We build automation cells for loudspeaker makers and want our own enclosed cartesian dispensing robot cell for gluing cones.
It stands in an indoor workshop, loaded by one operator.

1. We need 30 cells a year. Direct cost should stay under €9,000 a cell, bought parts included.
2. The workpiece is a racetrack card cone of 298 x 132 mm. The glue line runs 4 mm inside its edge, with the nozzle square to the line all the way round in one pass.
3. Travel at the nozzle: 300 x 300 mm across and 100 mm vertically, with a turn of 360° each way.
4. Speed: 800 mm/s across, 320 mm/s vertically, 720°/s in turning.
5. Load: 10 kg of fixture and work, 5 kg of dispensing tool.
6. The nozzle's angle is set by hand, at least from 45° to 70° from vertical, without moving the taught point.
7. The nozzle returns to a point within 0.1 mm. Glue of 3 Pa·s must flow at 0.36 ml/s or more.
8. The operator loads from the front, with the work 900 to 1,000 mm above the floor. He must not be able to reach moving parts. Motion stops within 0.2 s of a stop signal, and nothing drops when power fails.
9. The other three sides are guarded to ISO 13857.
10. The whole cell, with feet and controls, fits on 1.0 x 1.0 m, is under 1.9 m high to pass our doors, and weighs under 100 kg.
11. Supplies: 230 V single phase, 450 W at most; air at 6 bar through 6 mm tube; a 125 mm extraction duct at the rear.
12. A fitter reaches the electrics without taking the axes apart.

The designer's answer:

**What the cone asks of the axes**

The glue line is 290 mm long and 124 mm wide, so 300 mm of travel covers it. Keeping the nozzle square takes one full turn per cone. Stopping from 800 mm/s in 0.1 s, half the time allowed, means 8 m/s².

**Which part moves**

| Layout | At the brief's limits | Verdict |
|---|---|---|
| Table moves fore and aft; head moves along a fixed bridge | 3.8 kg table + 10 kg = 13.8 kg; 110 N to stop | chosen |
| Fixed table, moving bridge | 8 kg bridge + 8.2 kg head + 5 kg = 21 kg; 170 N to stop | needs a larger drive, and guidance at both sides |

The masses are estimates. With a fixed bridge, both long axes stop about 13 to 14 kg, so they share motor, belt, rails and tensioner.

**Driving the long axes**

A 10 mm lead screw would turn at 4,800 rpm for 800 mm/s. A 20-tooth pulley of 3 mm pitch moves 60 mm a turn and needs 800 rpm. The driver limits a 2 N m closed-loop stepper to 1.2 N m. On a 9.55 mm radius that is 126 N, or 120 N after losses, against 110 N for the load and 4 N for the rotor. That leaves 5 % on estimated masses, so they are to be weighed before release; if they come out heavier, the driver's limit must rise. Belt tension of 70 N a strand loads the motor shaft with 140 N; it is rated for 170 N.

Each axis has two 15 mm rails, 58 mm apart. With 13.2 kg hung at the nozzle shaft, 146 mm in front of the rail seat, the weight's moment puts 13.2 x 9.81 x 146 / 58 / 2 = 163 N on each of the four X blocks. The rail is rated at 11.4 kN.

**Lifting and turning the nozzle**

A belt on Z would load its brake with 80 N x 9.55 mm = 0.76 N m. A 12 x 10 mm ball screw lets a 0.5 N m brake hold 314 N, so Z gets the screw. At 320 mm/s it turns at 1,920 rpm. The drive gives 220 N running and 670 N peak. The motor stands in line above the screw; the head then tops out at 1,660 mm, so I need no folded drive.

Driving the nozzle shaft directly would put about 200 times the rotor's inertia on the motor (estimated with the full tool). A 20:60 belt divides that by nine. It gives 0.8 N m running and 1.6 N m peak, and the motor turns at only 360 rpm.

The shaft is 17 mm outside and 12 mm inside, so the 6 and 4 mm tubes for glue and pilot air pass down its middle. Its two bearings are 120 mm apart and the tip hangs 341 mm below the lower one. Play of 0.01 mm in the lower one would become 0.04 mm at the tip, so a wave spring preloads the pair with 120 N.

**Tilting about the tip**

A pivot at the valve's clamp, 96 mm from the tip, would shift the tip 17 mm for 10° of tilt. I use a slotted arc of 96 mm radius centred on the tip. It runs on two ball bearings and is squeezed by two screws. The valve slides in its holder to bring the tip on to the turning axis.

**Bridge, stand and open front**

The beam is an H section: rails and belt in front of the web, motor and leads behind. Milled from solid, about four fifths of the block would become chips, so it is extruded. Rail seat, motor bore and tensioner slot are milled in one set-up. Dowels locate beam, uprights, side members and bed; one of each pair sits in a slot, so hole spacing need not be exact.

A 750 mm stand puts the nest's top at 949 mm. Foot plates set the feet 863 mm apart and take M10 anchors.

Mesh with 22 x 50.8 mm diamonds would stand 15 mm from the nest at the rear buffer, where ISO 13857 asks for 120 mm. The sides and rear are therefore closed sheet. Sides that pass your 1.9 m doors can be reached over, so a roof lies on them at 1,700 mm, 40 mm above the head. The extraction port would be open until its duct is fitted, so a fixed grille covers it. Its 8 mm round holes need 5 mm to the nearest moving part, have over 60, and leave 54 % of the bore open.

A front door would add an opening and closing to every cone. I leave the front open: in production the axes run only while two shrouded palm buttons are held. A socket accepts a light curtain or door switch.

**Pieces, materials and processes at 30 a year**

| Pieces | Material | Process and what it asks |
|---|---|---|
| Legs, posts, rails | 6063-T6 slotted profile | sawn; square ends, bought brackets |
| Beam, Y bed, uprights, side members, front and centre covers | 6063-T6 | six extruded sections; left and right share one |
| Floor plate 8 mm, bed plate 6 mm | 6061-T6 | laser cut, drilled, tapped |
| Saddle, table, carriage, most head and tool parts | 6061-T6 | milled; plain blocks, few set-ups |
| Decks, front and rear panels of the base | steel DC01, 1.5 and 2 mm | laser cut, bent where needed, powder coated |
| Guard panels, roof | 5052-H32, 1.5 mm | laser cut, bent (the roof stays flat), powder coated |
| Head cover, beam hood | 5052-H32, 1.5 mm | laser cut, bent |
| Shaft | stainless 420 | turned, hardened, ground |
| Flags, retainer, belt keepers, port grille | stainless 304 | laser cut, flat |
| Nest | acetal | milled; soft against the cone |
| Extraction port | 6061-T6 | turned; 124 mm spigot for the duct |

Motors, drivers, rails, screw, belts, valve, cable chain, supplies and safety relay are bought.

**Glue, air and power**

The reservoir rides behind the head, so the glue tube is only 0.8 m long. At 4 bar its 4 mm bore alone would pass 1.05 ml/s, and the 1.6 x 20 mm cannula 1.07 ml/s; together they pass 0.53. With the valve's passages I estimate 0.4 ml/s.

Leads climb inside the left upright and cross to the head in a cable chain on the beam, with a divider between tubes and cables. Clamps in both end links take the pull.

The supplies deliver 48 V x 7.3 A + 24 V x 2.2 A = 403 W, or about 450 W from the mains at 90 % efficiency. A brake chopper takes the energy of a stop: ½ x 13.8 x 0.8² = 4.4 J. The relay cuts torque after 0.15 s, when the axes should already stand.

**Assembly and service**

Stand and floor plate come first, then base and Y axis, table and centre cover, then left upright, beam and right upright. The head is built on its back plate, then chain and tool follow. Panels, controls and guard close the cell, with the roof last. With the front panel off, and the decks' screws at the rear panel and their earth wires undone, both deck halves slide out forwards and bare the electrics with the table in place. The head's wiring unplugs at one connector.

**Check against the brief**

| Need | Verdict |
|---|---|
| 1 Cost | not costed: parts and six extrusion dies are to be priced before release; served by steppers, shared X and Y drives, stock profile and plain milled blocks |
| 2 Cone | met up to 60°: a full turn is free to 85 mm from the middle, and the line needs 62; beyond 60° it is free to just 62 mm, so that is to be tested. The tip's travel ends 2 mm above the line; only 3 mm of overtravel lies below, so the nest must become taller |
| 3 Travel, turn | travel met: 300 x 300 x 100 mm; turn of ±360° met near the middle, as under 2, but missed toward the uprights, where the controller must limit it. A full turn everywhere, at any tilt, needs a bridge (175 - 62) + (125 - 62) = 176 mm wider, as the shaft sits 25 mm left of the head's middle, while the cell can grow by only 93 mm within 1.0 m, so its fit is still to be checked: is one across the cone's width enough for you? |
| 4 Speed | to be tested; motor speeds are 800, 1,920 and 360 rpm |
| 5 Load | to be tested at full acceleration |
| 6 Angle | met: 37° to 78° |
| 7 Return, flow | to be tested |
| 8 Work height | met: 949 mm |
| 8 Operator | missed as drawn, and to be assessed again with the door that the open front still needs: palm buttons are 556 mm apart at centres, 516 mm between heads, and protect only the person holding them |
| 8 Stop, power loss | stop to be tested, designed for 0.1 s; the brake holds 314 N against 80 N |
| 9 Guard | met at the three sides and above: closed sheet and a roof; the gaps at the panels' corners, under 6 mm wide, need 10 mm at most and have over 100. A hand can still come round the front posts until the door under 8 is there |
| 10 Size | met as drawn: 907 x 908 mm, 1,705 mm high |
| 10 Mass | budget 81 kg; controls and foot plates may bring it to 90, and a door like the 2.8 kg side panels to 93, before its hinges and lock; to be weighed |
| 11 Supplies | air and duct met: 6 mm push-in inlet, 124 mm spigot; 450 W has no margin and is to be measured |
| 12 Service | met: both axes stay whole. The decks' rear screws face the rear guard, 83 mm away; if no key turns there, roof and rear guard come off first |

The grille's loss of airflow is still to be measured. As the palm buttons guard nobody else at the open front, it needs a door after all, wired to the socket and locked until the axes stand, though each cone then waits for it; the front panel's start, purge and reset buttons, which it would shut in, must move out to the stand. The door's hinges, lock and wiring are still to be worked out. The model below has no door yet, and that holds up the cell's release. It also still has the start, purge and reset buttons on the front panel, the lower nest and the narrower bridge. Together they may add 10 kg to the 90 before the cell reaches its limit.

The hollow shaft costs stiffness. A 5 kg tool centred at the clamp and braked at 8 m/s² bends it by 40 x 189² x (189 + 120) / (3 x 200,000 x 3,082) = 0.24 mm at the clamp, and more at the tip, so corners are taken more gently while glue flows.

design.py (build123d, millimetres) builds the pieces and their assembly, and ends with product, the parts list, where each made piece names the folder of its shop programs. Its other words: bodies: what moves as one, the first standing still; joins: how the copies of a body hold; joints: a tree, each at 0 in the pose drawn; stops: copies that meet at the end of a range; loops: pins that close a linkage; couples: gears, screws, belts and cables; springs: their two ends; cables: drawn only; order: each copy with the way it comes from, and how far; show: about six seconds of the product at work; carries: the load of its use; yearly: how many are made in a year; spec: the ratings, loads, sizes and flows of such a product; drives: what moves each axis; tools: tool points with their payload; unit: two parts of one bought reducer or screw. Part 1 of 5:

FILE: design.py
"""Four-axis gantry dispensing robot in a guard cell.

The table (Y) runs under a fixed bridge; the head (X) carries a shaft that lifts (Z) and turns (R), with a tilted needle valve.
x = 0 is the middle of the robot, y = 0 the front of its uprights.
"""

import math
from itertools import accumulate

from build123d import *


UP, DOWN, LEFT, RIGHT, FRONT, BACK = (0, 0, 1), (0, 0, -1), (-1, 0, 0), (1, 0, 0), (0, -1, 0), (0, 1, 0)
BOTH = (-1, 1)
STANDING, HANGING = (Align.CENTER, Align.CENTER, Align.MIN), (Align.CENTER, Align.CENTER, Align.MAX)

# Metric screws: ISO 261 pitch, ISO 273 clearance; heads (diameter, height, key) of ISO 4762 and ISO 7380
PITCH = {3: 0.5, 4: 0.7, 5: 0.8, 6: 1, 8: 1.25}
CORE = {3: 2.5, 4: 3.3, 5: 4.2, 6: 5, 8: 6.8}
CLEAR = {3: 3.4, 4: 4.5, 5: 5.5, 6: 6.6, 8: 9}
HEADS = {"Cap": {3: (5.5, 3, 2.5), 4: (7, 4, 3), 5: (8.5, 5, 4), 6: (10, 6, 5), 8: (13, 8, 6)},
         "Button": {3: (5.7, 1.65, 2), 4: (7.6, 2.2, 2.5), 5: (9.5, 2.75, 3), 6: (10.5, 3.3, 4)}}
NUTS, WASHERS = {3: (5.5, 2.4, 4), 4: (7, 3.2, 5), 6: (10, 5.2, 7)}, {4: (4.3, 9, 0.8), 6: (6.4, 12, 1.6)}  # ISO 10511, ISO 7089
DOWEL_D, DOWEL_L, DOWEL_PRESS, DOWEL_SLIP, DOWEL_DEPTH = 4, 12, 3.98, 4.02, 8
DOWEL_SLOT_W, DOWEL_FLOAT = 4.05, 2  # of each pair in base and bridge, one dowel locates in a hole and one aligns in a slot
CLINCH_HOLE, STUD_D, STUD_L = 4.2, 4, 10  # self-clinching M3 nuts and M4 studs
TOOTHED_T = 0.5  # DIN 6797 A, M4
MOTOR_PLUG, SWITCH_PLUG, SOCKET_WALL, SOCKET_H, PLUG_GRIP = (10, 16, 12), (4.5, 10, 8), 1, 5, 0.04
LEAD_IN = 0.4
SHEET, BEND_R = 1.5, 1.5
SETBACK = SHEET + BEND_R

# Guard: 30 x 30 profile, slot 8
PROFILE, PROFILE_R, SLOT_W, SLOT_LIP, SLOT_ROOM, SLOT_KNEE, SLOT_DEPTH = 30, 2, 8, 2.1, 16.5, 4.5, 9
CELL, CELL_X, CELL_Y = 730, -29, -150
SPAN, POST_AT = CELL - 2 * PROFILE, (CELL - PROFILE) / 2
FLOOR_Z, FLOOR_T, FLOOR_HOLE, FLOOR_BOLT_X = 750, 8, 7, 317
POST_L = 950  # the guard's top stands 40 mm over the head
OPENING = POST_L - PROFILE
FOOT_H, LOW_RAIL_Z = 13, 165  # stand
FOOT_OUT, FOOT_PLATE_W, FOOT_PLATE_T, ANCHOR_AT, ANCHOR_HOLE = 115, 44, 12, 75, 12  # the feet stand diagonally outside the legs
LEG_Z = FOOT_H + FOOT_PLATE_T
LEG_L = FLOOR_Z - FLOOR_T - LEG_Z
BRACKET, BRACKET_W, BRACKET_T, BRACKET_RIB, BRACKET_HOLE = 35, 28, 4, 2.5, 20
FRAME_GAP = 1  # all round each panel; shims fill it at the screws
FRAME_W, FRAME_H = SPAN - 2 * (SETBACK + FRAME_GAP), OPENING - 2 * (SETBACK + FRAME_GAP)
FRAME_FLANGE, FRAME_SHORT = 28, BRACKET + 3
FRAME_OUT = 3  # the frame's face stands this far outside the posts
FRAME_HOLE, FRAME_SCREWS = FRAME_OUT + PROFILE / 2, (12, 412)  # the screws in a post, over the middle of the frame
PORT_Z, PORT_D, PORT_T, PORT_BORE, PORT_SCREW = 1074, 162, 6, 120, 70
PORT_SPIGOT, PORT_L, PORT_RIVET_Z = 124, 40, -18  # takes a 125 mm duct with 25 mm of overlap, EN 1506
PORT_BACK_T = 6
GRILLE_HOLE, GRILLE_PITCH = 8, 10  # round holes of 8 mm need 5 mm to the nearest moving part, ISO 13857
ROOF_SCREW = 200  # from the middle of each top rail
POST_SCREW_Z = 1341  # a spare fixing in the right front post

# Base
BASE_W, BASE_REAR, DECK_Z = 480, 130, 890
BASE_L = 590  # front of the base
BASE_Y, BASE_FRONT = BASE_REAR - BASE_L / 2, BASE_REAR - BASE_L
MOUNT_D, MOUNT_H, MOUNT_STUD, BED_T = 25, 20, 18, 6
BED_Z = FLOOR_Z + MOUNT_H + BED_T
MOUNTS = [(sx * 205, sy * 265) for sx in BOTH for sy in BOTH]
SIDE_H, SIDE_WEB, SIDE_LAND, SIDE_LEDGE, SIDE_GROOVE, SIDE_HEAD, SIDE_FOOT = DECK_Z - BED_Z, 8, 14, 22, 12, 18, 10
SIDE_PORTS = [(-7, 6), (-7, SIDE_H - 10)]
SIDE_SCREW_IN, SIDE_SCREWS, SIDE_DOWELS = 16, (-240, 0, 240), (-180, 180)
DECK_W, DECK_X = 173, 134
DECK_APRON, DECK_NUT_X, DECK_NUT_DROP, DECK_STUD_DROP = 18, 65, 11, 15
PANEL_T, SERVICE_WINDOW, SERVICE_HOLE = 2, 70, 12

# Belt axes X and Y: x along the travel, z up from the rails' seat
TRAVEL, OVERTRAVEL, WEB = 300, 5, 8  # the buffers stand this far beyond each end of the travel
RAIL_W, RAIL_H, RAIL_PITCH, RAIL_SINK = 15, 15, 60, 5.3  # size 15 profile rail, ISO 12090
RAIL_L, RAIL_HOLES, RAIL_Y = 478, 8, 29
RAIL_SEAT_W, RAIL_SHOULDER, SHOULDER_W = 2 * RAIL_Y + RAIL_W, 2, 4  # one milled seat, with a shoulder for each rail
BLOCK_L, BLOCK_STEEL, BLOCK_W, BLOCK_H, BLOCK_GAP, BLOCK_HOLES, BLOCK_X = 61.4, 39.4, 34, 28, 4.3, 26, 40
BLOCK_DOWELS = [(s * BLOCK_X, RAIL_Y - (BLOCK_W + DOWEL_D) / 2) for s in BOTH]  # they bear on the datum faces of one rail's blocks
BELT_PITCH, BELT_W, BELT_BACK, BELT_LAND, BELT_TOOTH = 3, 15, 0.8, 0.38, 1.15  # HTD 3M
PULLEY_TEETH, PULLEY_X, PULLEY_HUB, PULLEY_RIM, PULLEY_PLAY, PULLEY_GAP = 20, 210, 7.5, 1.2, 1.3, 4
PULLEY_R, PULLEY_HUB_D = PULLEY_TEETH * BELT_PITCH / math.tau, 18
IDLER_Z, IDLER_L = PULLEY_GAP + PULLEY_HUB - WEB, BELT_W + PULLEY_PLAY + 2 * PULLEY_RIM
BELT_Z = IDLER_Z + IDLER_L / 2
TENSIONER_L, TENSIONER_W, TENSIONER_T, TENSIONER_BOSS, TENSIONER_SCREW, TENSION = 44, 40, 8, 10, 13, 10
DRAW_Z, DRAW_BAR_L = -WEB - TENSIONER_T / 2, 15  # a draw screw sets 70 N in each strand
NEMA23, NEMA23_HOLES, NEMA23_PILOT, NEMA23_FLANGE = 56.4, 47.14, 38.1, 5
SHORT_STACK, LONG_STACK, ROTOR_D, ENCODER_L, BRAKE_L = 56, 76, 35, 20, 35
SCREW_SHAFT, BELT_SHAFT = (8, 21), (10, 30)  # diameter and length; a belt's pulley lies wholly on its shaft
BELT_SOCKET, Z_SOCKET, R_SOCKET = LONG_STACK - 18, SHORT_STACK + BRAKE_L + ENCODER_L / 2, SHORT_STACK + ENCODER_L / 2  # behind the flange
CARRIER_L, CARRIER_T = 130, 8
CARRIER_TOP = BLOCK_H + CARRIER_T
CLAMP_L, CLAMP_X, CLAMP_LOW, CLAMP_LAND, CLAMP_IN, CLAMP_GROOVE, CLAMP_TEETH = 28, -6, 5.2, 22, 1.5, 1.9, 9
CLAMP_ENDS = [CLAMP_X + s * CLAMP_L / 2 for s in BOTH]  # set back, so that the buffer gives 12.5 mm before the jaw nears the home switch
CLAMP_SQUEEZE = 0.2  # of the belt's back
CLAMP_FACE = CLAMP_SQUEEZE - PULLEY_R - BELT_BACK
CLAMP_SCREWS = [(x, -3.5) for x in (-14, -1)]
KEEPER_T, KEEPER_SCREWS = 2, [(x, 24.5) for x in (-6, 4)]
VANE_L, VANE_T, VANE_LOW = 21, 2, 13
SENSOR_X, SENSOR_HOLES, SENSOR_FOOT, SENSOR_WAY = 179, 15, 3, (7, 19, 3.4)
BUFFER_D, BUFFER_L = 15, 20
STOP_X = TRAVEL / 2 + OVERTRAVEL + CARRIER_L / 2 + BUFFER_L

# Table
Y_MID, Y_AT = -150, 21
Y_BED_Z, Y_BED_W, Y_BED_LEG, Y_BED_FOOT, Y_BED_FOOT_T = 864, 100, 4, 128, 6
Y_BED_H, Y_BED_MID = Y_BED_Z - BED_Z, BASE_Y - Y_MID
Y_BED_PORTS = [(s * 44, -6) for s in BOTH]
Y_BED_SCREW_X = 57
Y_BED_SCREWS, Y_BED_DOWELS = [(s * Y_BED_SCREW_X, y) for s in BOTH for y in (-260, 0, 260)], [(-Y_BED_SCREW_X, s * 200) for s in BOTH]
Y_BED_SLOT, Y_BED_HOLE = [(y + Y_BED_MID, -x, -Y_BED_H) for x, y in Y_BED_DOWELS]
Y_BED_WAYS, Y_BED_WAY_D, Y_BED_WAY_Z = (-20, -235, -405), 25, 802
COVER_W, COVER_Z, COVER_H = 128, 909, 8
COVER_T, COVER_LEG = 3.5, 12
STOP_L, STOP_W, STOP_H = 25, 60, COVER_Z - COVER_T - Y_BED_Z
STOP_SCREW_X, STOP_SCREW_Y, COVER_SCREW_X = 8, 20, 18
TABLE_W, TABLE_L, TABLE_T, TABLE_Z, TABLE_OFFSET = 160, 270, 10, 922, 45
CHEEK_L, CHEEK_W, CHEEK_TOP = 176, 14, TABLE_Z - TABLE_T - Y_BED_Z
TABLE_SCREWS = [(s * (TABLE_W - CHEEK_W) / 2, 33 * (k - 1.5)) for s in BOTH for k in range(4)]
TABLE_TAPS = [(sx * 66, sy * 118) for sx in BOTH for sy in BOTH]
NEST_W, NEST_L, NEST_H = 134, 300, 27
NEST_SCREWS, NEST_DOWELS = [(0, s * 90) for s in BOTH], [(0, s * 60) for s in BOTH]
ROLL_IN, ROLL_R = 17, 6  # the cone's surround lies in a groove of the nest
CONE_H, CONE_NECK, CONE_T = 28, 45, 1

# Bridge
BRIDGE_W, UPRIGHT_D, BEAM_Z, BEAM_H = 540, 90, 1322, 104
UPRIGHT_W, UPRIGHT_Z, BEAM_TOP = (BRIDGE_W - BASE_W) / 2, BED_Z, BEAM_Z + BEAM_H / 2
UPRIGHT_THICK, UPRIGHT_THIN, UPRIGHT_BOSS, ACCESS_D = 5, 3, 10, 11
CAP_Z, CAP_SCREWS = BEAM_TOP - SHEET, [(9.5, s * 40) for s in BOTH]
UPRIGHT_SCREWS = [(y, z) for y in (20, 70) for z in (797, 837)]
UPRIGHT_DOWELS, BEAM_DOWEL = [(35, z) for z in (791, 866)], 33
BEAM_WALL, BEAM_SEAT, BEAM_BOSS = 5, 41, 12
BEAM_DOWELS = [(BEAM_SEAT + WEB / 2, BEAM_Z + s * BEAM_DOWEL) for s in BOTH]
UPRIGHT_HOLES, UPRIGHT_SLOTS = zip(UPRIGHT_DOWELS, BEAM_DOWELS)  # the lower and the upper of each pair
BEAM_PORTS = [(45, 43), (45, -43), (72, -43)]  # y, and z from the beam's middle
WAY_Y, WAY_W, WAY_H, WAY_LOW, WAY_HIGH = 65, 36, 20, 858, 1344  # cable windows
EXIT_X, EXIT_Y, EXIT_L, EXIT_W = -194, 69, 44, 35
FASCIA_H, FASCIA_EDGE, FASCIA_CROWN, FASCIA_WALL, FASCIA_HOLLOW, FASCIA_ACCESS = 82, 5, 12, 2.5, 66, 7.6
FASCIA_SCREWS = [(sx * 264, sy * 15) for sx in BOTH for sy in BOTH]
WING_IN, WING_OUT, PAD_OUT, PAD_W, PAD_MID = 42, 46, 56, 16, 44  # the carriage's wings pass above and below the fascia
PAD_SCREWS, PAD_DOWELS = [(sx * BLOCK_X, sy * 49.5) for sx in BOTH for sy in BOTH], [(10, s * 49.5) for s in BOTH]
HOOD_POST, HOOD_POSTS = 100, (-120, 120)
CHAIN_Y, CHAIN_W, CHAIN_H, CHAIN_WALL, CHAIN_PITCH, CHAIN_SCREW, DIVIDER_T = 67.5, 45, 20, 2.5, 25, 9, 1.5
HOSES, LEADS = {"spare": 6, "pilot": 4, "pressure": 4}, {"Z motor": 6, "signals": 6, "R motor": 5}  # diameters, front to rear
IN_CHAIN = HOSES | LEADS
LANE_PLAY = (CHAIN_W - 2 * CHAIN_WALL - DIVIDER_T - sum(IN_CHAIN.values())) / len(IN_CHAIN)
HOSE_ROOM = sum(d + LANE_PLAY for d in HOSES.values())
CHAIN_LOWER, CHAIN_BEND, CHAIN_UPPER, CHAIN_RESTING = 14, 6, 6, 9  # links; the first nine never leave the beam
CHAIN_STUDS, CHAIN_STUD_D = (-3, 3), 3  # of the clamps in the end links
LINK_RANGE = (0, 36)
CHAIN_Z = BEAM_TOP + CHAIN_H / 2
CHAIN_HIGH = CHAIN_Z + CHAIN_PITCH / math.sin(math.pi / 2 / CHAIN_BEND)
SOLENOID, SOLENOID_X, SOLENOID_Y, SOLENOID_SCREWS = 31, -209, 17, [(s * 10, 6) for s in BOTH]

# Head: x from the head's middle
X_AT, HEAD_W, HEAD_FRONT, HEAD_LOW = 66, 130, -150, 1257
HEAD_TOP, HEAD_REAR, PLATE_T, HEAD_FLOOR_T = 1660, -14, 10, 8
PLATE_W, PLATE_FACE, PLATE_LOW, PLATE_TOP = HEAD_W - 2 * SHEET, HEAD_REAR - PLATE_T, HEAD_LOW + HEAD_FLOOR_T, HEAD_TOP - 2
PLATE_MID = HEAD_REAR - PLATE_T / 2
HEAD_SCREWS, HEAD_FLOOR_DOWELS = (1275, 1355, 1440, 1615), (-50, 50)
HEAD_FLOOR_SCREWS = (-30, -15, 0, 30)  # class 10.9, closer together behind the low buffer
WINDOW_W, WINDOW_H, WINDOW_R, WINDOW_Z = 24, 42, 6, 1600
D_SUB_X, D_SUB_Z = -27, 1640
D_SUB, D_SUB_SHELL, D_SUB_HOLES, D_SUB_T, D_SUB_HOOD = (69.4, 12.5), (55.4, 8), 63.5, 1, 40  # 37 poles, IEC 60807-3
RESERVOIR_X, RESERVOIR_Z, RESERVOIR_OUT, RESERVOIR_D, RESERVOIR_H = 29, 1480, 30, 46, 115  # behind the back plate
RESERVOIR_HOLES, RESERVOIR_STRAP, RESERVOIR_PORTS = 58, 50, {"glue": 0, "pressure": 15}
CHAIN_START = X_AT + (CHAIN_UPPER - CHAIN_LOWER - 0.5) * CHAIN_PITCH
SHAFT_X, SHAFT_Y, SHAFT_D = -25, -105, 17

# Z axis
Z_TRAVEL, Z_OVERTRAVEL, Z_AT = 100, 3, 31  # drawn this far above the low end of its travel
Z_RAIL_L, Z_RAIL_HOLES, Z_RAIL_DOWEL, Z_BLOCK = 240, 4, 90, 32
SLIDE_W, SLIDE_HALF, SLIDE_TOP, SLIDE_LIP, SEAT_T, SEAT_GROOVE, EDGE_SCREW = 46, 65, 112, 6, 14, 2, 14
SEAT_ROOM = 0.2  # between each seat and the inner flank of its groove
SEAT_LOW = PLATE_LOW + BUFFER_L + Z_OVERTRAVEL + Z_AT
SLIDE_Z = SEAT_LOW + SLIDE_HALF
SEAT_HIGH, Z_RAIL_Z = SLIDE_Z + SLIDE_HALF - SEAT_T, SLIDE_Z - Z_AT + Z_TRAVEL / 2
SLIDE_REAR = PLATE_FACE - BLOCK_H
SLIDE_FACE = SLIDE_REAR - PLATE_T
SEAT_REAR = SLIDE_FACE + SEAT_GROOVE - SHAFT_Y
SCREW_X, SCREW_Y, SCREW_D, SCREW_LEAD, SCREW_JOURNAL, SCREW_END = 33, -55, 12, 10, 26, 15
NUT_D, NUT_L, NUT_FLANGE, NUT_FLATS, NUT_FLANGE_T, NUT_PCD = 24, 30, 40, 30, 10, 32
SUPPORT_Z, SUPPORT_W, SUPPORT_FLOOR, SUPPORT_FRONT, SUPPORT_BORE = PLATE_LOW + 2 * (BUFFER_L + Z_OVERTRAVEL) + Z_TRAVEL + SEAT_T, 52, 4, 25, 21
THRUST, STEADY, R_BEARING = (10, 26, 8), (8, 22, 7), (SHAFT_D, 35, 10)  # bearings 7000, 608, 6003: ISO 15
SEAT_PRESS, JOURNAL_PRESS = 0.03, 0.008  # P7, k5
JOURNAL_SLIP = 0.006  # g6: the lower R bearing slides on the shaft under its spring
STEADY_FLOAT = 1  # under the screw's foot bearing, so that only the upper pair locates the screw
THRUST_PROUD = 0.3  # the pair stands over its support, so that the retainer clamps it
THRUST_Z, SUPPORT_H = SUPPORT_Z + SUPPORT_FLOOR, SUPPORT_FLOOR + 2 * THRUST[2] - THRUST_PROUD
RETAINER, RETAINER_T, RETAINER_HOLES = 36, 3, 26
COUPLING_D, COUPLING_L, Z_MOTOR_Z, MOTOR_PLATE_W = 25, 30, 1496, 59
SUPPORT_SCREW_Z, SUPPORT_DOWEL, MOTOR_PLATE_DOWEL = 6, 21, 7
COUPLING_Z = THRUST_Z + SCREW_JOURNAL + SCREW_END + 2
LOW_BUFFER, HIGH_BUFFER = (SHAFT_X, -72), (18, -17)
WIPER_BORE, WIPER_D, WIPER_T = 15.5, 26, 4
FLAG_L, FLAG_W, FLAG_Z, FLAG_HOLES = 25, 16, 92, 8
Z_SENSOR = (SHAFT_X - SLIDE_W / 2 - SHEET / 2, SLIDE_Z - Z_AT + Z_TRAVEL + FLAG_Z + FLAG_W / 2)
SHELF_W, SHELF_L, SHELF_DROP, SHELF_T, SHELF_SCREW_X = 26, 100, 50, 8, 6.5
SHELF_Z = CHAIN_HIGH - CHAIN_H / 2
SHELF_SCREW_Z = SHELF_Z - 2 * SHELF_T

# R axis
WHEEL_TEETH, R_BELT_W, R_BELT_TEETH, R_CENTRES, R_MOTOR_SIDE = 60, 9, 80, 56.76, -10
R_MOTOR_X = math.sqrt(R_CENTRES ** 2 - R_MOTOR_SIDE ** 2)
R_BELT_ANGLE = math.degrees(math.asin(R_MOTOR_SIDE / R_CENTRES))
R_PAD_L, R_PAD_W, R_PAD_CORNER, R_SLOT, R_TAKE_UP, R_NUT_Z = 62, 58, 3, 6, 1.5, 6
WHEEL_BOSS, WHEEL_L, WHEEL_HUB_D, WHEEL_HUB_L, WHEEL_SCREW = 1, R_BELT_W + PULLEY_PLAY + 2 * PULLEY_RIM, 38, 18, 15
WHEEL_SET_Z, WHEEL_FLAT_L = WHEEL_L + 5, 14  # the long hub lets the belt pass under the home switch
WHEEL_Z = SEAT_HIGH + SEAT_T + WHEEL_BOSS
WHEEL_TOP = WHEEL_Z + WHEEL_L + WHEEL_HUB_L
R_FLAG_REACH, R_FLAG_W, R_FLAG_BORE = 30, 6, 23
CLIP_T, CLIP_GROOVE, CLIP_GROOVE_W = 1, 16.2, 1.1  # DIN 471, 17 mm
SHAFT_BORE, SHAFT_TOP, BUSH_BORE = 12, 1488, 10.8
PRELOAD_H, PRELOAD_FREE = 2.5, 5  # a wave spring loads the two bearings against each other
P_CLIP_Y, P_CLIP_LIFT, P_CLIP_SCREW, P_CLIP_T = -26, 3.7, 10.5, 2.4

# Tool
HANGER_W, HANGER_TOP, HANGER_H, HANGER_T, HANGER_SCREW = 44, 1149, 94, 8, 13
COLLAR_H, COLLAR_FRONT, COLLAR_REAR, COLLAR_PINCH, SLIT = 28, 36, 22, 14, 1.5
SHAFT_END, SHAFT_FLAT, FLAT_L, SHAFT_LOW = 16, 7.5, 22, HANGER_TOP - COLLAR_H  # 16 h7 with a flat
TIP_Z, TILT, VALVE_D = 983, 60, 27  # the tip lies on the R axis, at the centre of the arc
ARC_R, ARC_W, ARC_SLOT, ARC_T = 96, 42, 19.1, 8
ARC_ENDS, ARC_SLOT_ENDS, ARC_CORNER = (-37, 79), (-31.5, 75), 3.5  # degrees from upright
ARC_SCREW_AT, ARC_DOWEL_AT = 61, 46
ARC_RAILS = [ARC_R + s * (ARC_W + ARC_SLOT) / 4 for s in BOTH]
SHOE_HALF, SHOE_W, SHOE_T, ROLLER, ROLLER_Z = 13, 34, 6, (10, 19, 5), 1.5  # bearings 6800, ISO 15
SHOE_SCREWS = [(s * HANGER_SCREW, math.sqrt(ARC_R ** 2 - HANGER_SCREW ** 2)) for s in BOTH]
VALVE_CHAMBER, VALVE_CYLINDER, VALVE_KNOB, VALVE_L = 73, 121, 178, 206  # from the tip
ELBOWS = {4: (9, 9.5), 6: (11, 13)}  # by tube: height of the tube over the port, and of the mouth from it
VALVE_SPIGOT, VALVE_SPIGOT_L, VALVE_CAP, CYLINDER_R, FITTING_L = 12, 6, 22, 14, 3.5  # M12 x 1 spigots, an M22 x 1 cap and M5 fittings
VALVE_PORTS = {"glue": (270, 127), "air": (105, 144)}  # angle and height; glue behind
NEEDLE_LIFT, SPRING_Z, SPRING_L, SPRING_FREE, SPRING_D, SPRING_WIRE, SPRING_TURNS = 2, 153, 19, 28, 14, 1.4, 5
MANIFOLD_R, MANIFOLD_ENDS, MANIFOLD_EXHAUST, MANIFOLD_D = 18.5, (22, -30), -17, 8.5  # along the valve, from its air port toward the tip
HOLDER_L, HOLDER_W, HOLDER_REAR, HOLDER_SCREWS = 44, 64, 18, [(s * 22, 23) for s in BOTH]
HOLDER_FACE = COLLAR_FRONT - ARC_T

# Electrics, from the middle of the bed plate
SUPPLY_48, SUPPLY_48_AT, SUPPLY_48_HOLES = (115, 215, 30), (140, 68), (50, 150)
SUPPLY_24, SUPPLY_24_AT, SUPPLY_24_HOLES = (82, 99, 30), (160, -130), (62, 74)
RELAY, RELAY_AT = (22.5, 90, 71), (90, -150)
HAT_L, HAT_W, HAT_H, HAT_HOLES = 50, 35, 7.5, 36  # top-hat rail, EN 60715
DRIVER, DRIVER_X, DRIVER_YS, DRIVER_HOLES, DRIVER_STRIP = (118, 34, 75), -128, (175, 115, 55, -5), 112, 90
BOARD, BOARD_AT, BOARD_HOLES, BOARD_POST = (110, 130, 1.6), (-140, -165), (100, 120), 10
CHOPPER, CHOPPER_AT, CHOPPER_HOLES = (80, 44, 25), (-135, 230), 92
PANEL_STUD, LUG_L, LUG_TOP = (72, 35), 16, TOOTHED_T + 1
EARTHS = {"inlet": (110, 255, 0), "floor": (100, 232, 0), "rear": (PANEL_STUD[0], 205, 90), "front": (PANEL_STUD[0], -215, -90),
          "left": (-120, -275, 0), "right": (120, -275, 180)}  # place and heading of each lug
PLUGS = {"24 V": (44, 44), "Y step": (26, 56), "X step": (8, 56), "Z step": (-10, 56), "R step": (-28, 56),
         "Y home": (-47, 44), "X home": (-47, 30), "Z home": (-47, 16), "R home": (-47, 2), "brake": (-47, -12), "valve": (-47, -26),
         "fan": (-47, -40),
         "pendant": (-28, -56), "start": (-8, -56), "purge": (8, -56), "relay": (44, 20), "run": (24, 33)}
PANEL_Z, GLAND_HOLE = 818, 12.2
PANEL_NUTS = {12: (1.5, 18, 5, 7), 14: (1, 17, 4, 3), 16: (1, 19, 3, 3), 19: (1, 22, 3, 3.5), 22: (1.5, 27, 6, 12)}  # pitch, spanner, height, grams
BUTTONS, STOP_BUTTON_X, PENDANT_X, INTERLOCK_X = {"start": -140, "purge": -95, "reset": 90}, 170, -190, 212
INLET_X, INLET_SCREW, FAN_X, FAN_HOLES, FAN_FLANGE, VENT_X, VALVE_LEAD_X, BOND_X = 170, 20, -130, 50, 4, 95, -194, 132
CONTROL_X, CONTROL_D, INLET_WELL, INLET_WELL_Y, CORD_OUT, CORD_DROP = 212, 5.5, (24, 17, 3), -13, 19, 32
INLET_PINS = [(-7, -1), (7, -1), (0, 3)]

# Controls on the stand, outside the guard
CASE, CASE_H, CASE_HOLES, CASE_LUG_T, CASE_GLAND = 72, 56, 88, 4, (48, -22, 28)
PALM_X, MAIN_SWITCH_Z = 278, 610

# Air, cords and earth on the floor plate
REGULATOR_AT, REGULATOR_HOLES, AIR_INLET_AT = (-325, -440), 54, (-280, 160)
AIR_PORTS, AIR_PORT_Z = {"spare": -13, "supply": 0, "pilot": 13}, 11
BUNDLE_BEND, BUNDLE_SLANT, BUNDLE_TIES = -120, 1 / 6, (-90, 18)
DUMP_AT, FLOOR_EARTH_AT, FLOOR_WAY_AT, BULKHEAD = (-283, -400), (100, 170), (174, 160), 14


def grid(dx, dy, z=0, at=(0, 0)):
    """The four corners of a hole pattern."""
    return [(at[0] + sx * dx / 2, at[1] + sy * dy / 2, z) for sx in BOTH for sy in BOTH]


def level(spots, z):
    return [(x, y, z) for x, y in spots]


def on_arc(r, angle):
    """A point of the arc; the angle runs from upright toward the valve."""
    return r * math.sin(math.radians(angle)), r * math.cos(math.radians(angle))


def on_valve(angle, z, r=CYLINDER_R):
    """A port in the valve's side: z points out of it, x toward the tip."""
    return Plane((*polar(r, angle), z), x_dir=DOWN, z_dir=polar(1, angle))


def rail_holes(count):
    return [RAIL_PITCH * (k - (count - 1) / 2) for k in range(count)]


def on_holder(angle):
    """Where the arc's two holes at this angle meet the valve holder."""
    return [(x, HOLDER_FACE, z - VALVE_CHAMBER) for x, z in (on_arc(r, TILT - angle) for r in ARC_RAILS)]


def on_motor(depth):
    """The socket in a motor's side."""
    return Plane((-NEMA23 / 2, 0, -depth), x_dir=UP, z_dir=LEFT)


RAIL_SCREWS = [(x, s * RAIL_Y) for s in BOTH for x in rail_holes(RAIL_HOLES)]
BLOCK_SCREWS = [p for at in grid(2 * BLOCK_X, 2 * RAIL_Y) for p in grid(BLOCK_HOLES, BLOCK_HOLES, CARRIER_TOP, at)]
SLIDE_SCREWS = [p for s in BOTH for p in grid(BLOCK_HOLES, BLOCK_HOLES, PLATE_T, (0, s * Z_BLOCK))]
SEAT_SCREWS = grid(2 * EDGE_SCREW, 2 * SLIDE_HALF - SEAT_T)
R_SENSOR_Y = WHEEL_TOP + SHEET / 2 - SLIDE_Z
NUT_SCREWS = grid(NUT_PCD / math.sqrt(2), NUT_PCD / math.sqrt(2))
PLATE_REAR_SCREWS = [(SCREW_X + s * EDGE_SCREW, z - BEAM_Z, 0) for z in (SUPPORT_Z + SUPPORT_SCREW_Z, Z_MOTOR_Z - PLATE_T / 2) for s in BOTH]
PLATE_REAR_DOWELS = [(SCREW_X + s * x, z - BEAM_Z, 0)
                     for x, z in ((SUPPORT_DOWEL, SUPPORT_Z + SUPPORT_SCREW_Z), (MOTOR_PLATE_DOWEL, Z_MOTOR_Z - PLATE_T / 2)) for s in BOTH]
Z_RAIL_DOWELS = [(SHAFT_X - (RAIL_W + DOWEL_D) / 2, Z_RAIL_Z + s * Z_RAIL_DOWEL - BEAM_Z, PLATE_T) for s in BOTH]
Z_BLOCK_DOWELS = [(-(BLOCK_W + DOWEL_D) / 2, s * Z_BLOCK, PLATE_T) for s in BOTH]
SEAT_DOWELS = [(0, s * (SLIDE_HALF - SEAT_T / 2), PLATE_T - SEAT_GROOVE) for s in BOTH]
D_SUB_SCREWS = [(s * D_SUB_HOLES / 2, 0) for s in BOTH]
UNDER_SWITCH = Plane((0, 0, 0), x_dir=RIGHT, z_dir=DOWN)


# Features. Each works on the piece being built; way points out of the face that a hole enters.

def facing(spots, way):
    return [Plane(spot, z_dir=way).location for spot in spots]


def block(xs, ys, zs, mode=Mode.ADD):
    with Locations((sum(xs) / 2, sum(ys) / 2, sum(zs) / 2)):
        Box(abs(xs[1] - xs[0]), abs(ys[1] - ys[0]), abs(zs[1] - zs[0]), mode=mode)


def boss(spots, way, d, height):
    with Locations(*facing(spots, way)):
        Cylinder(d / 2, height, align=STANDING)


def drilled(spots, way, d, depth):
    with Locations(*facing(spots, way)):
        Cylinder(d / 2, depth, align=HANGING, mode=Mode.SUBTRACT)


def seat(spots, way, d, depth):
    """A bored or reamed seat with its lead-in."""
    drilled(spots, way, d, depth)
    with Locations(*facing(spots, way)):
        Cone(d / 2, d / 2 + LEAD_IN, LEAD_IN, align=HANGING, mode=Mode.SUBTRACT)


def tapped(spots, way, m, depth, blind=False):
    drilled(spots, way, m, depth)
    if blind:
        drilled(spots, way, CORE[m], depth + 2.5 * PITCH[m])


def counterbored(spots, way, m, depth, sink):
    drilled(spots, way, CLEAR[m], depth)
    drilled(spots, way, HEADS["Cap"][m][0] + 1.2, sink)


def window(plane, width, height, radius, depth):
    with BuildSketch(plane) as opening:
        RectangleRounded(width, height, radius)
    extrude(opening.sketch, -depth, mode=Mode.SUBTRACT)


def slots(spots, stroke, width, depth):
    """Slots along x, down from the spots."""
    with BuildSketch(*[Plane(spot) for spot in spots]) as opening:
        SlotCenterToCenter(stroke, width)
    extrude(opening.sketch, -depth, mode=Mode.SUBTRACT)


def dowel_slot(plane):
    """A slot along the plane's x, with its lead-in."""
    with BuildSketch(plane) as mouth:
        SlotCenterToCenter(DOWEL_FLOAT, DOWEL_SLOT_W + 2 * LEAD_IN)
    extrude(mouth.sketch, -LEAD_IN, taper=45, mode=Mode.SUBTRACT)
    with BuildSketch(plane) as opening:
        SlotCenterToCenter(DOWEL_FLOAT, DOWEL_SLOT_W)
    extrude(opening.sketch, -DOWEL_DEPTH, mode=Mode.SUBTRACT)


def flange(reach, out, length, height):
    """A flange bent up from a sheet that lies on z = 0; its outer face is reach from the origin."""
    with BuildSketch(Plane(Vector(out) * (reach - SETBACK), x_dir=out, z_dir=Vector(out).cross(Vector(UP)))) as section:
        with BuildLine():
            RadiusArc((0, 0), (SETBACK, SETBACK), -SETBACK)
            Polyline((SETBACK, SETBACK), (SETBACK, height), (BEND_R, height), (BEND_R, SETBACK))
            RadiusArc((BEND_R, SETBACK), (0, SHEET), BEND_R)
            Line((0, SHEET), (0, 0))
        make_face()
    extrude(section.sketch, length / 2, both=True)


def tray(width, length, heights):
    """A sheet with four flanges, left, right, front and back; outside sizes."""
    Box(width - 2 * SETBACK, length - 2 * SETBACK, SHEET, align=STANDING)
    for out, height in zip((LEFT, RIGHT, FRONT, BACK), heights):
        across, along = (width, length) if out[0] else (length, width)
        flange(across / 2, out, along - 2 * SETBACK, height)


def turned(*outline):
    """A body of revolution about z, from (radius, z) corners."""
    with BuildSketch(Plane.XZ) as section:
        Polygon(*outline, align=None)
    revolve(section.sketch, Axis.Z)


def hexagon(across, z0, z1):
    with BuildSketch(Plane.XY.offset(z0)) as section:
        RegularPolygon(across / 2, 6, major_radius=False)
    extrude(section.sketch, z1 - z0)


def keyed(plane, size, grow):
    """A plug's section, with one corner cut off as its key."""
    with BuildSketch(plane) as section:
        Rectangle(size[0] + grow, size[1] + grow)
        chamfer(section.vertices().sort_by_distance((*size[:2], 0))[0], 1.5)
    return section.sketch


def socket(plane, size):
    with Locations(plane.offset(SOCKET_H)):
        Box(size[0] + 2 * SOCKET_WALL, size[1] + 2 * SOCKET_WALL, SOCKET_H + 2, align=HANGING)
    extrude(keyed(plane, size, 0), SOCKET_H, dir=plane.z_dir, mode=Mode.SUBTRACT)


def sector(width, ends, corner):
    """A length of the arc, with rounded corners."""
    inner, outer = ([on_arc(ARC_R + s * width / 2, a) for a in (ends[0], sum(ends) / 2, ends[1])] for s in BOTH)
    with BuildSketch() as band:
        with BuildLine():
            ThreePointArc(*inner)
            Line(inner[2], outer[2])
            ThreePointArc(*outer[::-1])
            Line(outer[0], inner[0])
        make_face()
        fillet(band.vertices(), corner)
    return band.sketch


def slotted_profile():
    half, room = PROFILE / 2, SLOT_ROOM / 2
    side = [(half, SLOT_W / 2), (half - SLOT_LIP, SLOT_W / 2), (half - SLOT_LIP, room), (half - SLOT_KNEE, room),
            (half - SLOT_DEPTH, room - SLOT_DEPTH + SLOT_KNEE)]
    with BuildSketch() as section:
        RectangleRounded(PROFILE, PROFILE, PROFILE_R)
        with PolarLocations(0, 4):
            Polygon(*side, *[(x, -y) for x, y in side[::-1]], align=None, mode=Mode.SUBTRACT)
        Circle(CORE[8] / 2, mode=Mode.SUBTRACT)
    return section.sketch


def belt_axis_seat():
    """What the web of either belt axis has: the rails' seat, and holes for rails, motor, tensioner and home switch."""
    block((-BASE_L, BASE_L), (-RAIL_SEAT_W / 2, RAIL_SEAT_W / 2), (0, RAIL_SHOULDER), Mode.SUBTRACT)
    tapped(level(RAIL_SCREWS, 0), UP, 4, WEB)
    seat([(PULLEY_X, 0, 0)], UP, NEMA23_PILOT + 0.1, WEB)  # NEMA 23 face
    tapped(grid(NEMA23_HOLES, NEMA23_HOLES, 0, (PULLEY_X, 0)), UP, 5, WEB)
    slots([(-PULLEY_X, 0, 0)], TENSION, TENSIONER_BOSS + 0.4, WEB)
    tapped([(-PULLEY_X, s * TENSIONER_SCREW, 0) for s in BOTH], UP, 4, WEB)
    tapped([(SENSOR_X + s * SENSOR_HOLES / 2, 0, 0) for s in BOTH], UP, 3, WEB)
    window(Plane((SENSOR_X, 0, 0)), *SENSOR_WAY, WEB)


# Stand and guard

def make_leg():
    with BuildPart() as leg:
        extrude(slotted_profile(), LEG_L)
        tapped([(0, 0, 0)], DOWN, 8, 24)
    return leg.part


def make_foot_plate():
    """Sets the foot out from its leg, and takes an M10 floor anchor."""
    with BuildPart() as plate:
        with BuildSketch():
            SlotCenterPoint((FOOT_OUT / 2, 0), (FOOT_OUT, 0), FOOT_PLATE_W)
        extrude(amount=FOOT_PLATE_T)
        drilled([(0, 0, FOOT_PLATE_T)], UP, CLEAR[8], FOOT_PLATE_T)
        drilled([(ANCHOR_AT, 0, FOOT_PLATE_T)], UP, ANCHOR_HOLE, FOOT_PLATE_T)
        tapped([(FOOT_OUT, 0, FOOT_PLATE_T)], UP, 8, FOOT_PLATE_T)
    return plate.part


def make_post():
    with BuildPart() as post:
        extrude(slotted_profile(), POST_L)
    return post.part


def make_cross_rail():
    with BuildPart() as rail:
        extrude(slotted_profile(), SPAN / 2, both=True)
    return rail.part


AIR_SCREWS = [(REGULATOR_AT[0] + s * REGULATOR_HOLES / 2, REGULATOR_AT[1]) for s in BOTH]
DUMP_SCREWS = [(DUMP_AT[0] + x, DUMP_AT[1] + y) for x, y in SOLENOID_SCREWS]
SUPPLY_SCREWS = grid(*SUPPLY_48_HOLES, 0, SUPPLY_48_AT) + grid(*SUPPLY_24_HOLES, 0, SUPPLY_24_AT)


def make_floor_plate():
    with BuildPart() as plate:
        with BuildSketch():
            RectangleRounded(CELL, CELL, PROFILE_R)
            with PolarLocations(POST_AT, 4), GridLocations(1, SPAN / 2 - BRACKET_HOLE, 1, 3):
                Circle(FLOOR_HOLE / 2, mode=Mode.SUBTRACT)
            with Locations(*[(s * FLOOR_BOLT_X, 0) for s in BOTH], *[(x - CELL_X, y + BASE_Y - CELL_Y) for x, y in MOUNTS]):
                Circle(FLOOR_HOLE / 2, mode=Mode.SUBTRACT)
            with Locations(*[(x - CELL_X, y + BASE_Y - CELL_Y) for x, y, _ in SUPPLY_SCREWS]):  # to reach the supplies' screws
                Circle(SERVICE_HOLE / 2, mode=Mode.SUBTRACT)
            with Locations(*[(-CELL_X, Y_MID + s * PULLEY_X - CELL_Y) for s in BOTH]):  # to reach the Y motor and tensioner
                RectangleRounded(SERVICE_WINDOW, SERVICE_WINDOW, 8, mode=Mode.SUBTRACT)
        extrude(amount=FLOOR_T)
        tapped([(x - CELL_X, y - CELL_Y, FLOOR_T) for x, y in AIR_SCREWS + [FLOOR_EARTH_AT]], UP, 4, FLOOR_T)
        tapped([(x - CELL_X, y - CELL_Y, FLOOR_T) for x, y in DUMP_SCREWS], UP, 3, FLOOR_T)
        for (x, y), d in ((AIR_INLET_AT, BULKHEAD + 0.5), (FLOOR_WAY_AT, Y_BED_WAY_D)):
            drilled([(x - CELL_X, y - CELL_Y, FLOOR_T)], UP, d, FLOOR_T)
    return plate.part


def make_side_guard():
    """A closed sheet, as the nest and the valve come close to it."""
    with BuildPart() as frame:
        with BuildSketch():
            RectangleRounded(FRAME_W, FRAME_H, SETBACK)
        extrude(amount=SHEET)
        for out, reach, side in ((LEFT, SPAN, OPENING), (RIGHT, SPAN, OPENING), (FRONT, OPENING, SPAN), (BACK, OPENING, SPAN)):
            flange(reach / 2 - FRAME_GAP, out, side - 2 * FRAME_SHORT, FRAME_FLANGE)
            drilled([Vector(out) * (reach / 2 - FRAME_GAP) + (0, y, FRAME_HOLE) for y in (FRAME_SCREWS if out[0] else [0])], out, FLOOR_HOLE, SHEET)
    return frame.part


def make_rear_guard():
    middle = PORT_Z - FLOOR_Z - OPENING / 2
    with BuildPart() as panel:
        add(make_side_guard())
        drilled([(0, middle, SHEET)], UP, PORT_SPIGOT + 1, SHEET)
        drilled([(s * PORT_SCREW, middle, SHEET) for s in BOTH], UP, CLEAR[5], SHEET)
    return panel.part


def make_roof():
    """Lies on the top rails, with its corners cut out round the posts' caps."""
    with BuildPart() as roof:
        with BuildSketch():
            Rectangle(CELL, CELL)
            with GridLocations(2 * POST_AT, 2 * POST_AT, 2, 2):
                Rectangle(PROFILE + 2, PROFILE + 2, mode=Mode.SUBTRACT)
            with PolarLocations(POST_AT, 4), GridLocations(1, 2 * ROOF_SCREW, 1, 2):
                Circle(FLOOR_HOLE / 2, mode=Mode.SUBTRACT)
        extrude(amount=SHEET)
    return roof.part


def make_port():
    """Fume extraction port in the guard's rear."""
    bore, spigot, rim = PORT_BORE / 2, PORT_SPIGOT / 2, PORT_D / 2
    with BuildPart() as port:
        turned((bore, PORT_T - PORT_L), (spigot - 0.5, PORT_T - PORT_L), (spigot, PORT_T - PORT_L + 0.5), (spigot, 0), (rim, 0),
               (rim, PORT_T - 1), (rim - 1, PORT_T), (bore + 1, PORT_T), (bore, PORT_T - 1))
        drilled([(s * PORT_SCREW, 0, PORT_T) for s in BOTH], UP, CLEAR[5], PORT_T)
        for s in BOTH:  # for the duct's rivets
            drilled([(0, s * spigot, PORT_RIVET_Z)], (0, s, 0), 4.1, PORT_T)
    return port.part


def make_port_grille():
    """Keeps hands out while no duct is fitted."""
    spots = [(GRILLE_PITCH * (i + j / 2), GRILLE_PITCH * j * math.sqrt(3) / 2) for i in range(-9, 10) for j in range(-6, 7)]
    with BuildPart() as grille:
        with BuildSketch():
            Circle(PORT_D / 2)
            with Locations(*[spot for spot in spots if math.hypot(*spot) < (PORT_BORE - GRILLE_HOLE) / 2]):
                Circle(GRILLE_HOLE / 2, mode=Mode.SUBTRACT)
            with Locations(*[(s * PORT_SCREW, 0) for s in BOTH]):
                Circle(CLEAR[5] / 2, mode=Mode.SUBTRACT)
        extrude(amount=SHEET)
    return grille.part


def make_port_ring():
    with BuildPart() as ring:
        with BuildSketch():
            Circle(PORT_D / 2)
            Circle(PORT_SPIGOT / 2 + 0.5, mode=Mode.SUBTRACT)
        extrude(amount=PORT_BACK_T)
        tapped([(s * PORT_SCREW, 0, PORT_BACK_T) for s in BOTH], UP, 5, PORT_BACK_T)
    return ring.part


# Base

DRIVER_SCREWS = [(DRIVER_X + s * DRIVER_HOLES / 2, y) for y in DRIVER_YS for s in BOTH]
HAT_SCREWS = [(RELAY_AT[0] + s * HAT_HOLES / 2, RELAY_AT[1]) for s in BOTH]
EARTH_SCREWS = [(x, y) for x, y, _ in EARTHS.values()]
BED_SIDE_SCREWS = [(s * (BASE_W / 2 - SIDE_SCREW_IN), y) for s in BOTH for y in SIDE_SCREWS]
BED_DOWELS = [(s * (BASE_W / 2 - SIDE_SCREW_IN), y) for s in BOTH for y in SIDE_DOWELS] + Y_BED_DOWELS
CHOPPER_SCREWS = [(CHOPPER_AT[0] + s * CHOPPER_HOLES / 2, CHOPPER_AT[1]) for s in BOTH]


def make_bed_plate():
    with BuildPart() as bed:
        Box(BASE_W, BASE_L, BED_T, align=STANDING)
        drilled(level(BED_SIDE_SCREWS, BED_T), UP, CLEAR[5], BED_T)
        drilled(grid(*SUPPLY_48_HOLES, BED_T, SUPPLY_48_AT), UP, CLEAR[4], BED_T)
        drilled(grid(*SUPPLY_24_HOLES, BED_T, SUPPLY_24_AT), UP, CLEAR[3], BED_T)
        drilled(level(MOUNTS, BED_T), UP, CLEAR[6], BED_T)
        for s in BOTH:
            window(Plane((0, s * PULLEY_X - Y_BED_MID, BED_T)), SERVICE_WINDOW, SERVICE_WINDOW, 8, BED_T)
        tapped(level(Y_BED_SCREWS, BED_T), UP, 5, BED_T)
        tapped(level(DRIVER_SCREWS + CHOPPER_SCREWS + HAT_SCREWS + EARTH_SCREWS, BED_T), UP, 4, BED_T)
        seat(level(BED_DOWELS, BED_T), UP, DOWEL_PRESS, BED_T)
        tapped(grid(*BOARD_HOLES, BED_T, BOARD_AT), UP, 3, BED_T)
    return bed.part


def side_member(hand):
    """The outer face lies on x = 0; hand is 1 on the right."""
    outline = [(0, 0), (0, SIDE_H), (-SIDE_LAND, SIDE_H), (-SIDE_LAND, SIDE_H - SIDE_GROOVE), (-SIDE_LEDGE, SIDE_H - SIDE_GROOVE),
               (-SIDE_LEDGE, SIDE_H - SIDE_HEAD),
               (-SIDE_WEB, SIDE_H - SIDE_HEAD), (-SIDE_WEB, SIDE_FOOT), (-SIDE_LEDGE, SIDE_FOOT), (-SIDE_LEDGE, 0)]
    with BuildPart() as side:
        with BuildSketch(Plane.XZ) as section:
            Polygon(*[(hand * x, z) for x, z in outline[::hand]], align=None)
            fillet(section.vertices(), 1)
            with Locations(*[(hand * x, z) for x, z in SIDE_PORTS]):
                Circle(CORE[5] / 2, mode=Mode.SUBTRACT)
        extrude(amount=BASE_L / 2, both=True)
        for s in BOTH:
            tapped([(hand * x, s * BASE_L / 2, z) for x, z in SIDE_PORTS], (0, s, 0), 5, 12)
        tapped([(-hand * SIDE_SCREW_IN, y, 0) for y in SIDE_SCREWS], DOWN, 5, SIDE_FOOT)
        tapped([(0, y - BASE_Y, z - BED_Z) for y, z in UPRIGHT_SCREWS], (hand, 0, 0), 6, SIDE_WEB)
        front, rear = [(-hand * SIDE_SCREW_IN, y, 0) for y in SIDE_DOWELS]
        seat([rear], DOWN, DOWEL_SLIP, SIDE_FOOT)
        dowel_slot(Plane(front, BACK, DOWN))
        seat([(0, y - BASE_Y, z - BED_Z) for y, z in UPRIGHT_DOWELS], (hand, 0, 0), DOWEL_PRESS, SIDE_WEB)
        if hand < 0:
            window(Plane((0, WAY_Y - BASE_Y, WAY_LOW - BED_Z), BACK, LEFT), WAY_W, WAY_H, 4.5, SIDE_WEB)
    return side.part


def make_left_side_member():
    return side_member(-1)


def make_right_side_member():
    return side_member(1)


def make_deck():
    """One half, drawn face down, as it is bent. It stands on a side member and the Y bed, and slides out to the front."""
    with BuildPart() as deck:
        tray(DECK_W, BASE_L, (SIDE_GROOVE, DECK_Z - Y_BED_Z, DECK_APRON, DECK_APRON))
        drilled([(DECK_W / 2, 0, DECK_STUD_DROP)], RIGHT, STUD_D, SHEET)
        for s in BOTH:
            drilled([(k * DECK_NUT_X, s * BASE_L / 2, DECK_NUT_DROP) for k in BOTH], (0, s, 0), CLINCH_HOLE, SHEET)
    return deck.part


PANEL_SCREWS = [(s * (BASE_W / 2 + x), BED_Z + z - PANEL_Z) for s in BOTH for x, z in SIDE_PORTS] + [(x, Y_BED_Z + z - PANEL_Z)
                                                                                                     for x, z in Y_BED_PORTS]
DECK_SCREWS = [(s * DECK_X + k * DECK_NUT_X, DECK_Z - DECK_NUT_DROP - PANEL_Z) for s in BOTH for k in BOTH]


def panel_blank():
    with BuildSketch() as blank:
        with Locations((0, (DECK_Z + BED_Z - BED_T) / 2 - PANEL_Z)):
            RectangleRounded(BASE_W, SIDE_H + BED_T, 2)
        with Locations((0, DECK_Z - PANEL_Z)):  # closes the end of the centre cover
            RectangleRounded(COVER_W, 2 * (COVER_Z - COVER_H - DECK_Z) - 1, 2)
        for spots, d in ((PANEL_SCREWS, CLEAR[5]), (DECK_SCREWS, CLEAR[3] + 0.3), ([PANEL_STUD], STUD_D)):
            with Locations(*spots):
                Circle(d / 2, mode=Mode.SUBTRACT)
    return blank.sketch


def make_front_panel():
    with BuildPart() as panel:
        extrude(panel_blank(), PANEL_T)
        drilled([(x, 0, PANEL_T) for x in BUTTONS.values()], UP, 19.3, PANEL_T)
        drilled([(STOP_BUTTON_X, 0, PANEL_T)], UP, 22.3, PANEL_T)  # IEC 60947-5-1
        drilled([(x, 0, PANEL_T) for x in (PENDANT_X, INTERLOCK_X)], UP, 16.3, PANEL_T)  # 16 mm circular sockets
        drilled([(0, Y_BED_Z + DRAW_Z - PANEL_Z, PANEL_T)], UP, 9, PANEL_T)  # for the driver on the Y belt's draw screw
        slots([(50 * i, 7 * k, PANEL_T) for i in (-4, -3, 0, 3, 4) for k in (range(3, 7) if i else range(4))], 34, 4, PANEL_T)  # air inlets
    return panel.part


def make_rear_panel():
    """Drawn from inside."""
    with BuildPart() as panel:
        extrude(panel_blank(), PANEL_T)
        window(Plane((INLET_X, 0, PANEL_T)), 27.5, 47.5, 2, PANEL_T)  # IEC 60320 C14 inlet with switch and fuse
        drilled([(INLET_X + s * INLET_SCREW, 0, PANEL_T) for s in BOTH], UP, CLEAR[3], PANEL_T)
        drilled(grid(FAN_HOLES, FAN_HOLES, PANEL_T, (FAN_X, 0)), UP, CLEAR[4], PANEL_T)
        slots([(x, 7 * k, PANEL_T) for x in (FAN_X, VENT_X) for k in range(-3, 4)], 34, 4, PANEL_T)
        drilled([(x, 0, PANEL_T) for x in (VALVE_LEAD_X, BOND_X, CONTROL_X)], UP, GLAND_HOLE, PANEL_T)
    return panel.part


# Belt axes and table

def make_y_bed():
    half, inner, foot = Y_BED_W / 2, Y_BED_W / 2 - Y_BED_LEG, Y_BED_FOOT_T - Y_BED_H
    side = [(half - 12, -WEB), (half - 12, -12), (inner, -12), (inner, -Y_BED_H), (Y_BED_FOOT / 2, -Y_BED_H), (Y_BED_FOOT / 2, foot), (half, foot),
            (half, 0), (RAIL_SEAT_W / 2 + SHOULDER_W, 0), (RAIL_SEAT_W / 2 + SHOULDER_W, RAIL_SHOULDER)]
    with BuildPart() as bed:
        with BuildSketch(Plane.YZ.offset(Y_BED_MID)) as section:
            Polygon(*side, *[(-y, z) for y, z in side[::-1]], align=None)
            fillet(section.vertices(), 0.8)
            with Locations(*Y_BED_PORTS):
                Circle(CORE[5] / 2, mode=Mode.SUBTRACT)
        extrude(amount=BASE_L / 2, both=True)
        belt_axis_seat()
        drilled(grid(2 * (STOP_X + STOP_SCREW_X), 2 * STOP_SCREW_Y), UP, CLEAR[5], WEB)
        drilled([(y + Y_BED_MID, x, foot) for x, y in Y_BED_SCREWS], UP, CLEAR[5], Y_BED_FOOT_T)
        seat([Y_BED_HOLE], DOWN, DOWEL_SLIP, Y_BED_FOOT_T)
        dowel_slot(Plane(Y_BED_SLOT, RIGHT, DOWN))
        for s in BOTH:
            tapped([(Y_BED_MID + s * BASE_L / 2, y, z) for y, z in Y_BED_PORTS], (s, 0, 0), 5, 12)
            drilled([(y - Y_MID, s * half, Y_BED_WAY_Z - Y_BED_Z) for y in Y_BED_WAYS], (0, s, 0), Y_BED_WAY_D, Y_BED_LEG)
    return bed.part

def make_tensioner():
    with BuildPart() as tensioner:
        with BuildSketch():
            RectangleRounded(TENSIONER_L, TENSIONER_W, 3)
        extrude(amount=-TENSIONER_T)
        boss([(0, 0, 0)], UP, TENSIONER_BOSS, WEB + IDLER_Z)
        tapped([(0, 0, WEB + IDLER_Z)], UP, 5, 13, blind=True)
        slots([(0, s * TENSIONER_SCREW, 0) for s in BOTH], TENSION, CLEAR[4], TENSIONER_T)
        tapped([(-TENSIONER_L / 2, 0, -TENSIONER_T / 2)], LEFT, 4, 13, blind=True)
    return tensioner.part


def make_draw_bar():
    """Bears the head of the Y belt's draw screw, as the left upright does for X."""
    with BuildPart() as bar:
        block((0, DRAW_BAR_L), (-STOP_W / 2, STOP_W / 2), (0, TENSIONER_T))
        drilled([(STOP_SCREW_X, s * STOP_SCREW_Y, 0) for s in BOTH], DOWN, CLEAR[5], TENSIONER_T)
        drilled([(0, 0, TENSIONER_T / 2)], LEFT, CLEAR[4], DRAW_BAR_L)
    return bar.part


def make_belt_clamp():
    """Toothed jaw inside the belt's loop, with the vane for the home switch."""
    land = BELT_LAND - PULLEY_R
    with BuildPart() as clamp:
        block(CLAMP_ENDS, (land, CLAMP_IN), (CLAMP_LOW, BLOCK_H))
        block(CLAMP_ENDS, (CLAMP_FACE, land), (CLAMP_LAND, BLOCK_H))
        block((CLAMP_ENDS[1], CLAMP_ENDS[1] + VANE_L), (CLAMP_IN - VANE_T, CLAMP_IN), (VANE_LOW, BLOCK_H))
        fillet(clamp.edges().filter_by(Axis.Y).sort_by_distance((CLAMP_ENDS[1], CLAMP_IN, VANE_LOW))[0], 3.5)
        with BuildSketch(Plane.XZ.offset(-land)):
            with Locations((CLAMP_X, BELT_Z - 1)), GridLocations(BELT_PITCH, 1, CLAMP_TEETH, 1):
                SlotCenterToCenter(BELT_W + 2, CLAMP_GROOVE, rotation=90)
        extrude(amount=-BELT_TOOTH - 0.1, mode=Mode.SUBTRACT)
        tapped([(x, CLAMP_FACE, z) for x, z in KEEPER_SCREWS], FRONT, 3, CLAMP_IN - CLAMP_FACE)
        tapped(level(CLAMP_SCREWS, BLOCK_H), UP, 4, 9.5, blind=True)
    return clamp.part


def make_belt_keeper():
    with BuildPart() as keeper:
        with BuildSketch():
            with Locations((CLAMP_X, (CLAMP_LOW + BLOCK_H) / 2)):
                RectangleRounded(CLAMP_L, BLOCK_H - CLAMP_LOW - 0.5, 2)
            with Locations(*KEEPER_SCREWS):
                Circle(CLEAR[3] / 2, mode=Mode.SUBTRACT)
        extrude(amount=KEEPER_T)
    return keeper.part


def make_end_stop():
    """Carries a buffer and one end of the centre cover."""
    with BuildPart() as stop:
        block((0, STOP_L), (-STOP_W / 2, STOP_W / 2), (0, STOP_H))
        tapped([(STOP_SCREW_X, s * STOP_SCREW_Y, 0) for s in BOTH], DOWN, 5, 10, blind=True)
        tapped([(COVER_SCREW_X, s * STOP_SCREW_Y, STOP_H) for s in BOTH], UP, 4, 8, blind=True)
        tapped([(0, 0, BLOCK_H + CARRIER_T / 2)], LEFT, 4, 8, blind=True)
    return stop.part


def make_centre_cover():
    half, inner = COVER_W / 2, COVER_W / 2 - COVER_LEG
    side = [(inner, -COVER_T), (inner, -COVER_H), (half, -COVER_H), (half, 0)]
    with BuildPart() as cover:
        with BuildSketch(Plane.XZ) as section:
            Polygon(*side, *[(-x, z) for x, z in side[::-1]], align=None)
            fillet(section.vertices(), 2)
        extrude(amount=BASE_L / 2 + PANEL_T, both=True)
        drilled(grid(2 * STOP_SCREW_Y, 2 * (STOP_X + COVER_SCREW_X), 0, (0, -Y_BED_MID)), UP, CLEAR[4], COVER_T)
    return cover.part


def make_saddle():
    """Its cheeks reach up round the centre cover."""
    with BuildPart() as saddle:
        block((-CARRIER_L / 2, CARRIER_L / 2), (-TABLE_W / 2, TABLE_W / 2), (BLOCK_H, CARRIER_TOP))
        for s in BOTH:
            block((-CHEEK_L / 2, CHEEK_L / 2), (s * (TABLE_W / 2 - CHEEK_W), s * TABLE_W / 2), (BLOCK_H, CHEEK_TOP))
        fillet(saddle.edges().filter_by(Axis.Z).filter_by(lambda e: abs(e.center().X) < CARRIER_L / 2 + 1), 9)
        drilled(BLOCK_SCREWS + level(CLAMP_SCREWS, CARRIER_TOP), UP, CLEAR[4], CARRIER_T)
        seat(level(BLOCK_DOWELS, CARRIER_TOP), UP, DOWEL_PRESS, CARRIER_T)
        tapped([(y, x, CHEEK_TOP) for x, y in TABLE_SCREWS], UP, 4, 9, blind=True)
    return saddle.part


def make_table():
    with BuildPart() as table:
        Box(TABLE_W, TABLE_L, TABLE_T, align=HANGING)
        fillet(table.edges().filter_by(Axis.Z), 2)
        counterbored([(x, y - TABLE_OFFSET, 0) for x, y in TABLE_SCREWS], UP, 4, TABLE_T, 5)
        tapped(level(TABLE_TAPS + NEST_SCREWS, 0), UP, 5, TABLE_T)
        seat(level(NEST_DOWELS, 0), UP, DOWEL_PRESS, TABLE_T)
    return table.part


def make_nest():
    with BuildPart() as nest:
        with BuildSketch():
            SlotOverall(NEST_L, NEST_W, rotation=90)
        extrude(amount=NEST_H)
        with BuildSketch(Plane.XY.offset(NEST_H)):  # groove for the surround
            SlotCenterToCenter(NEST_L - NEST_W, NEST_W - 2 * (ROLL_IN - ROLL_R - 0.2), rotation=90)
            SlotCenterToCenter(NEST_L - NEST_W, NEST_W - 2 * (ROLL_IN + ROLL_R + 0.2), rotation=90, mode=Mode.SUBTRACT)
        extrude(amount=-ROLL_R, mode=Mode.SUBTRACT)
        counterbored(level(NEST_SCREWS, NEST_H), UP, 5, NEST_H, NEST_H - 11)
        seat(level(NEST_DOWELS, 0), DOWN, DOWEL_D + 0.1, DOWEL_DEPTH)
    return nest.part
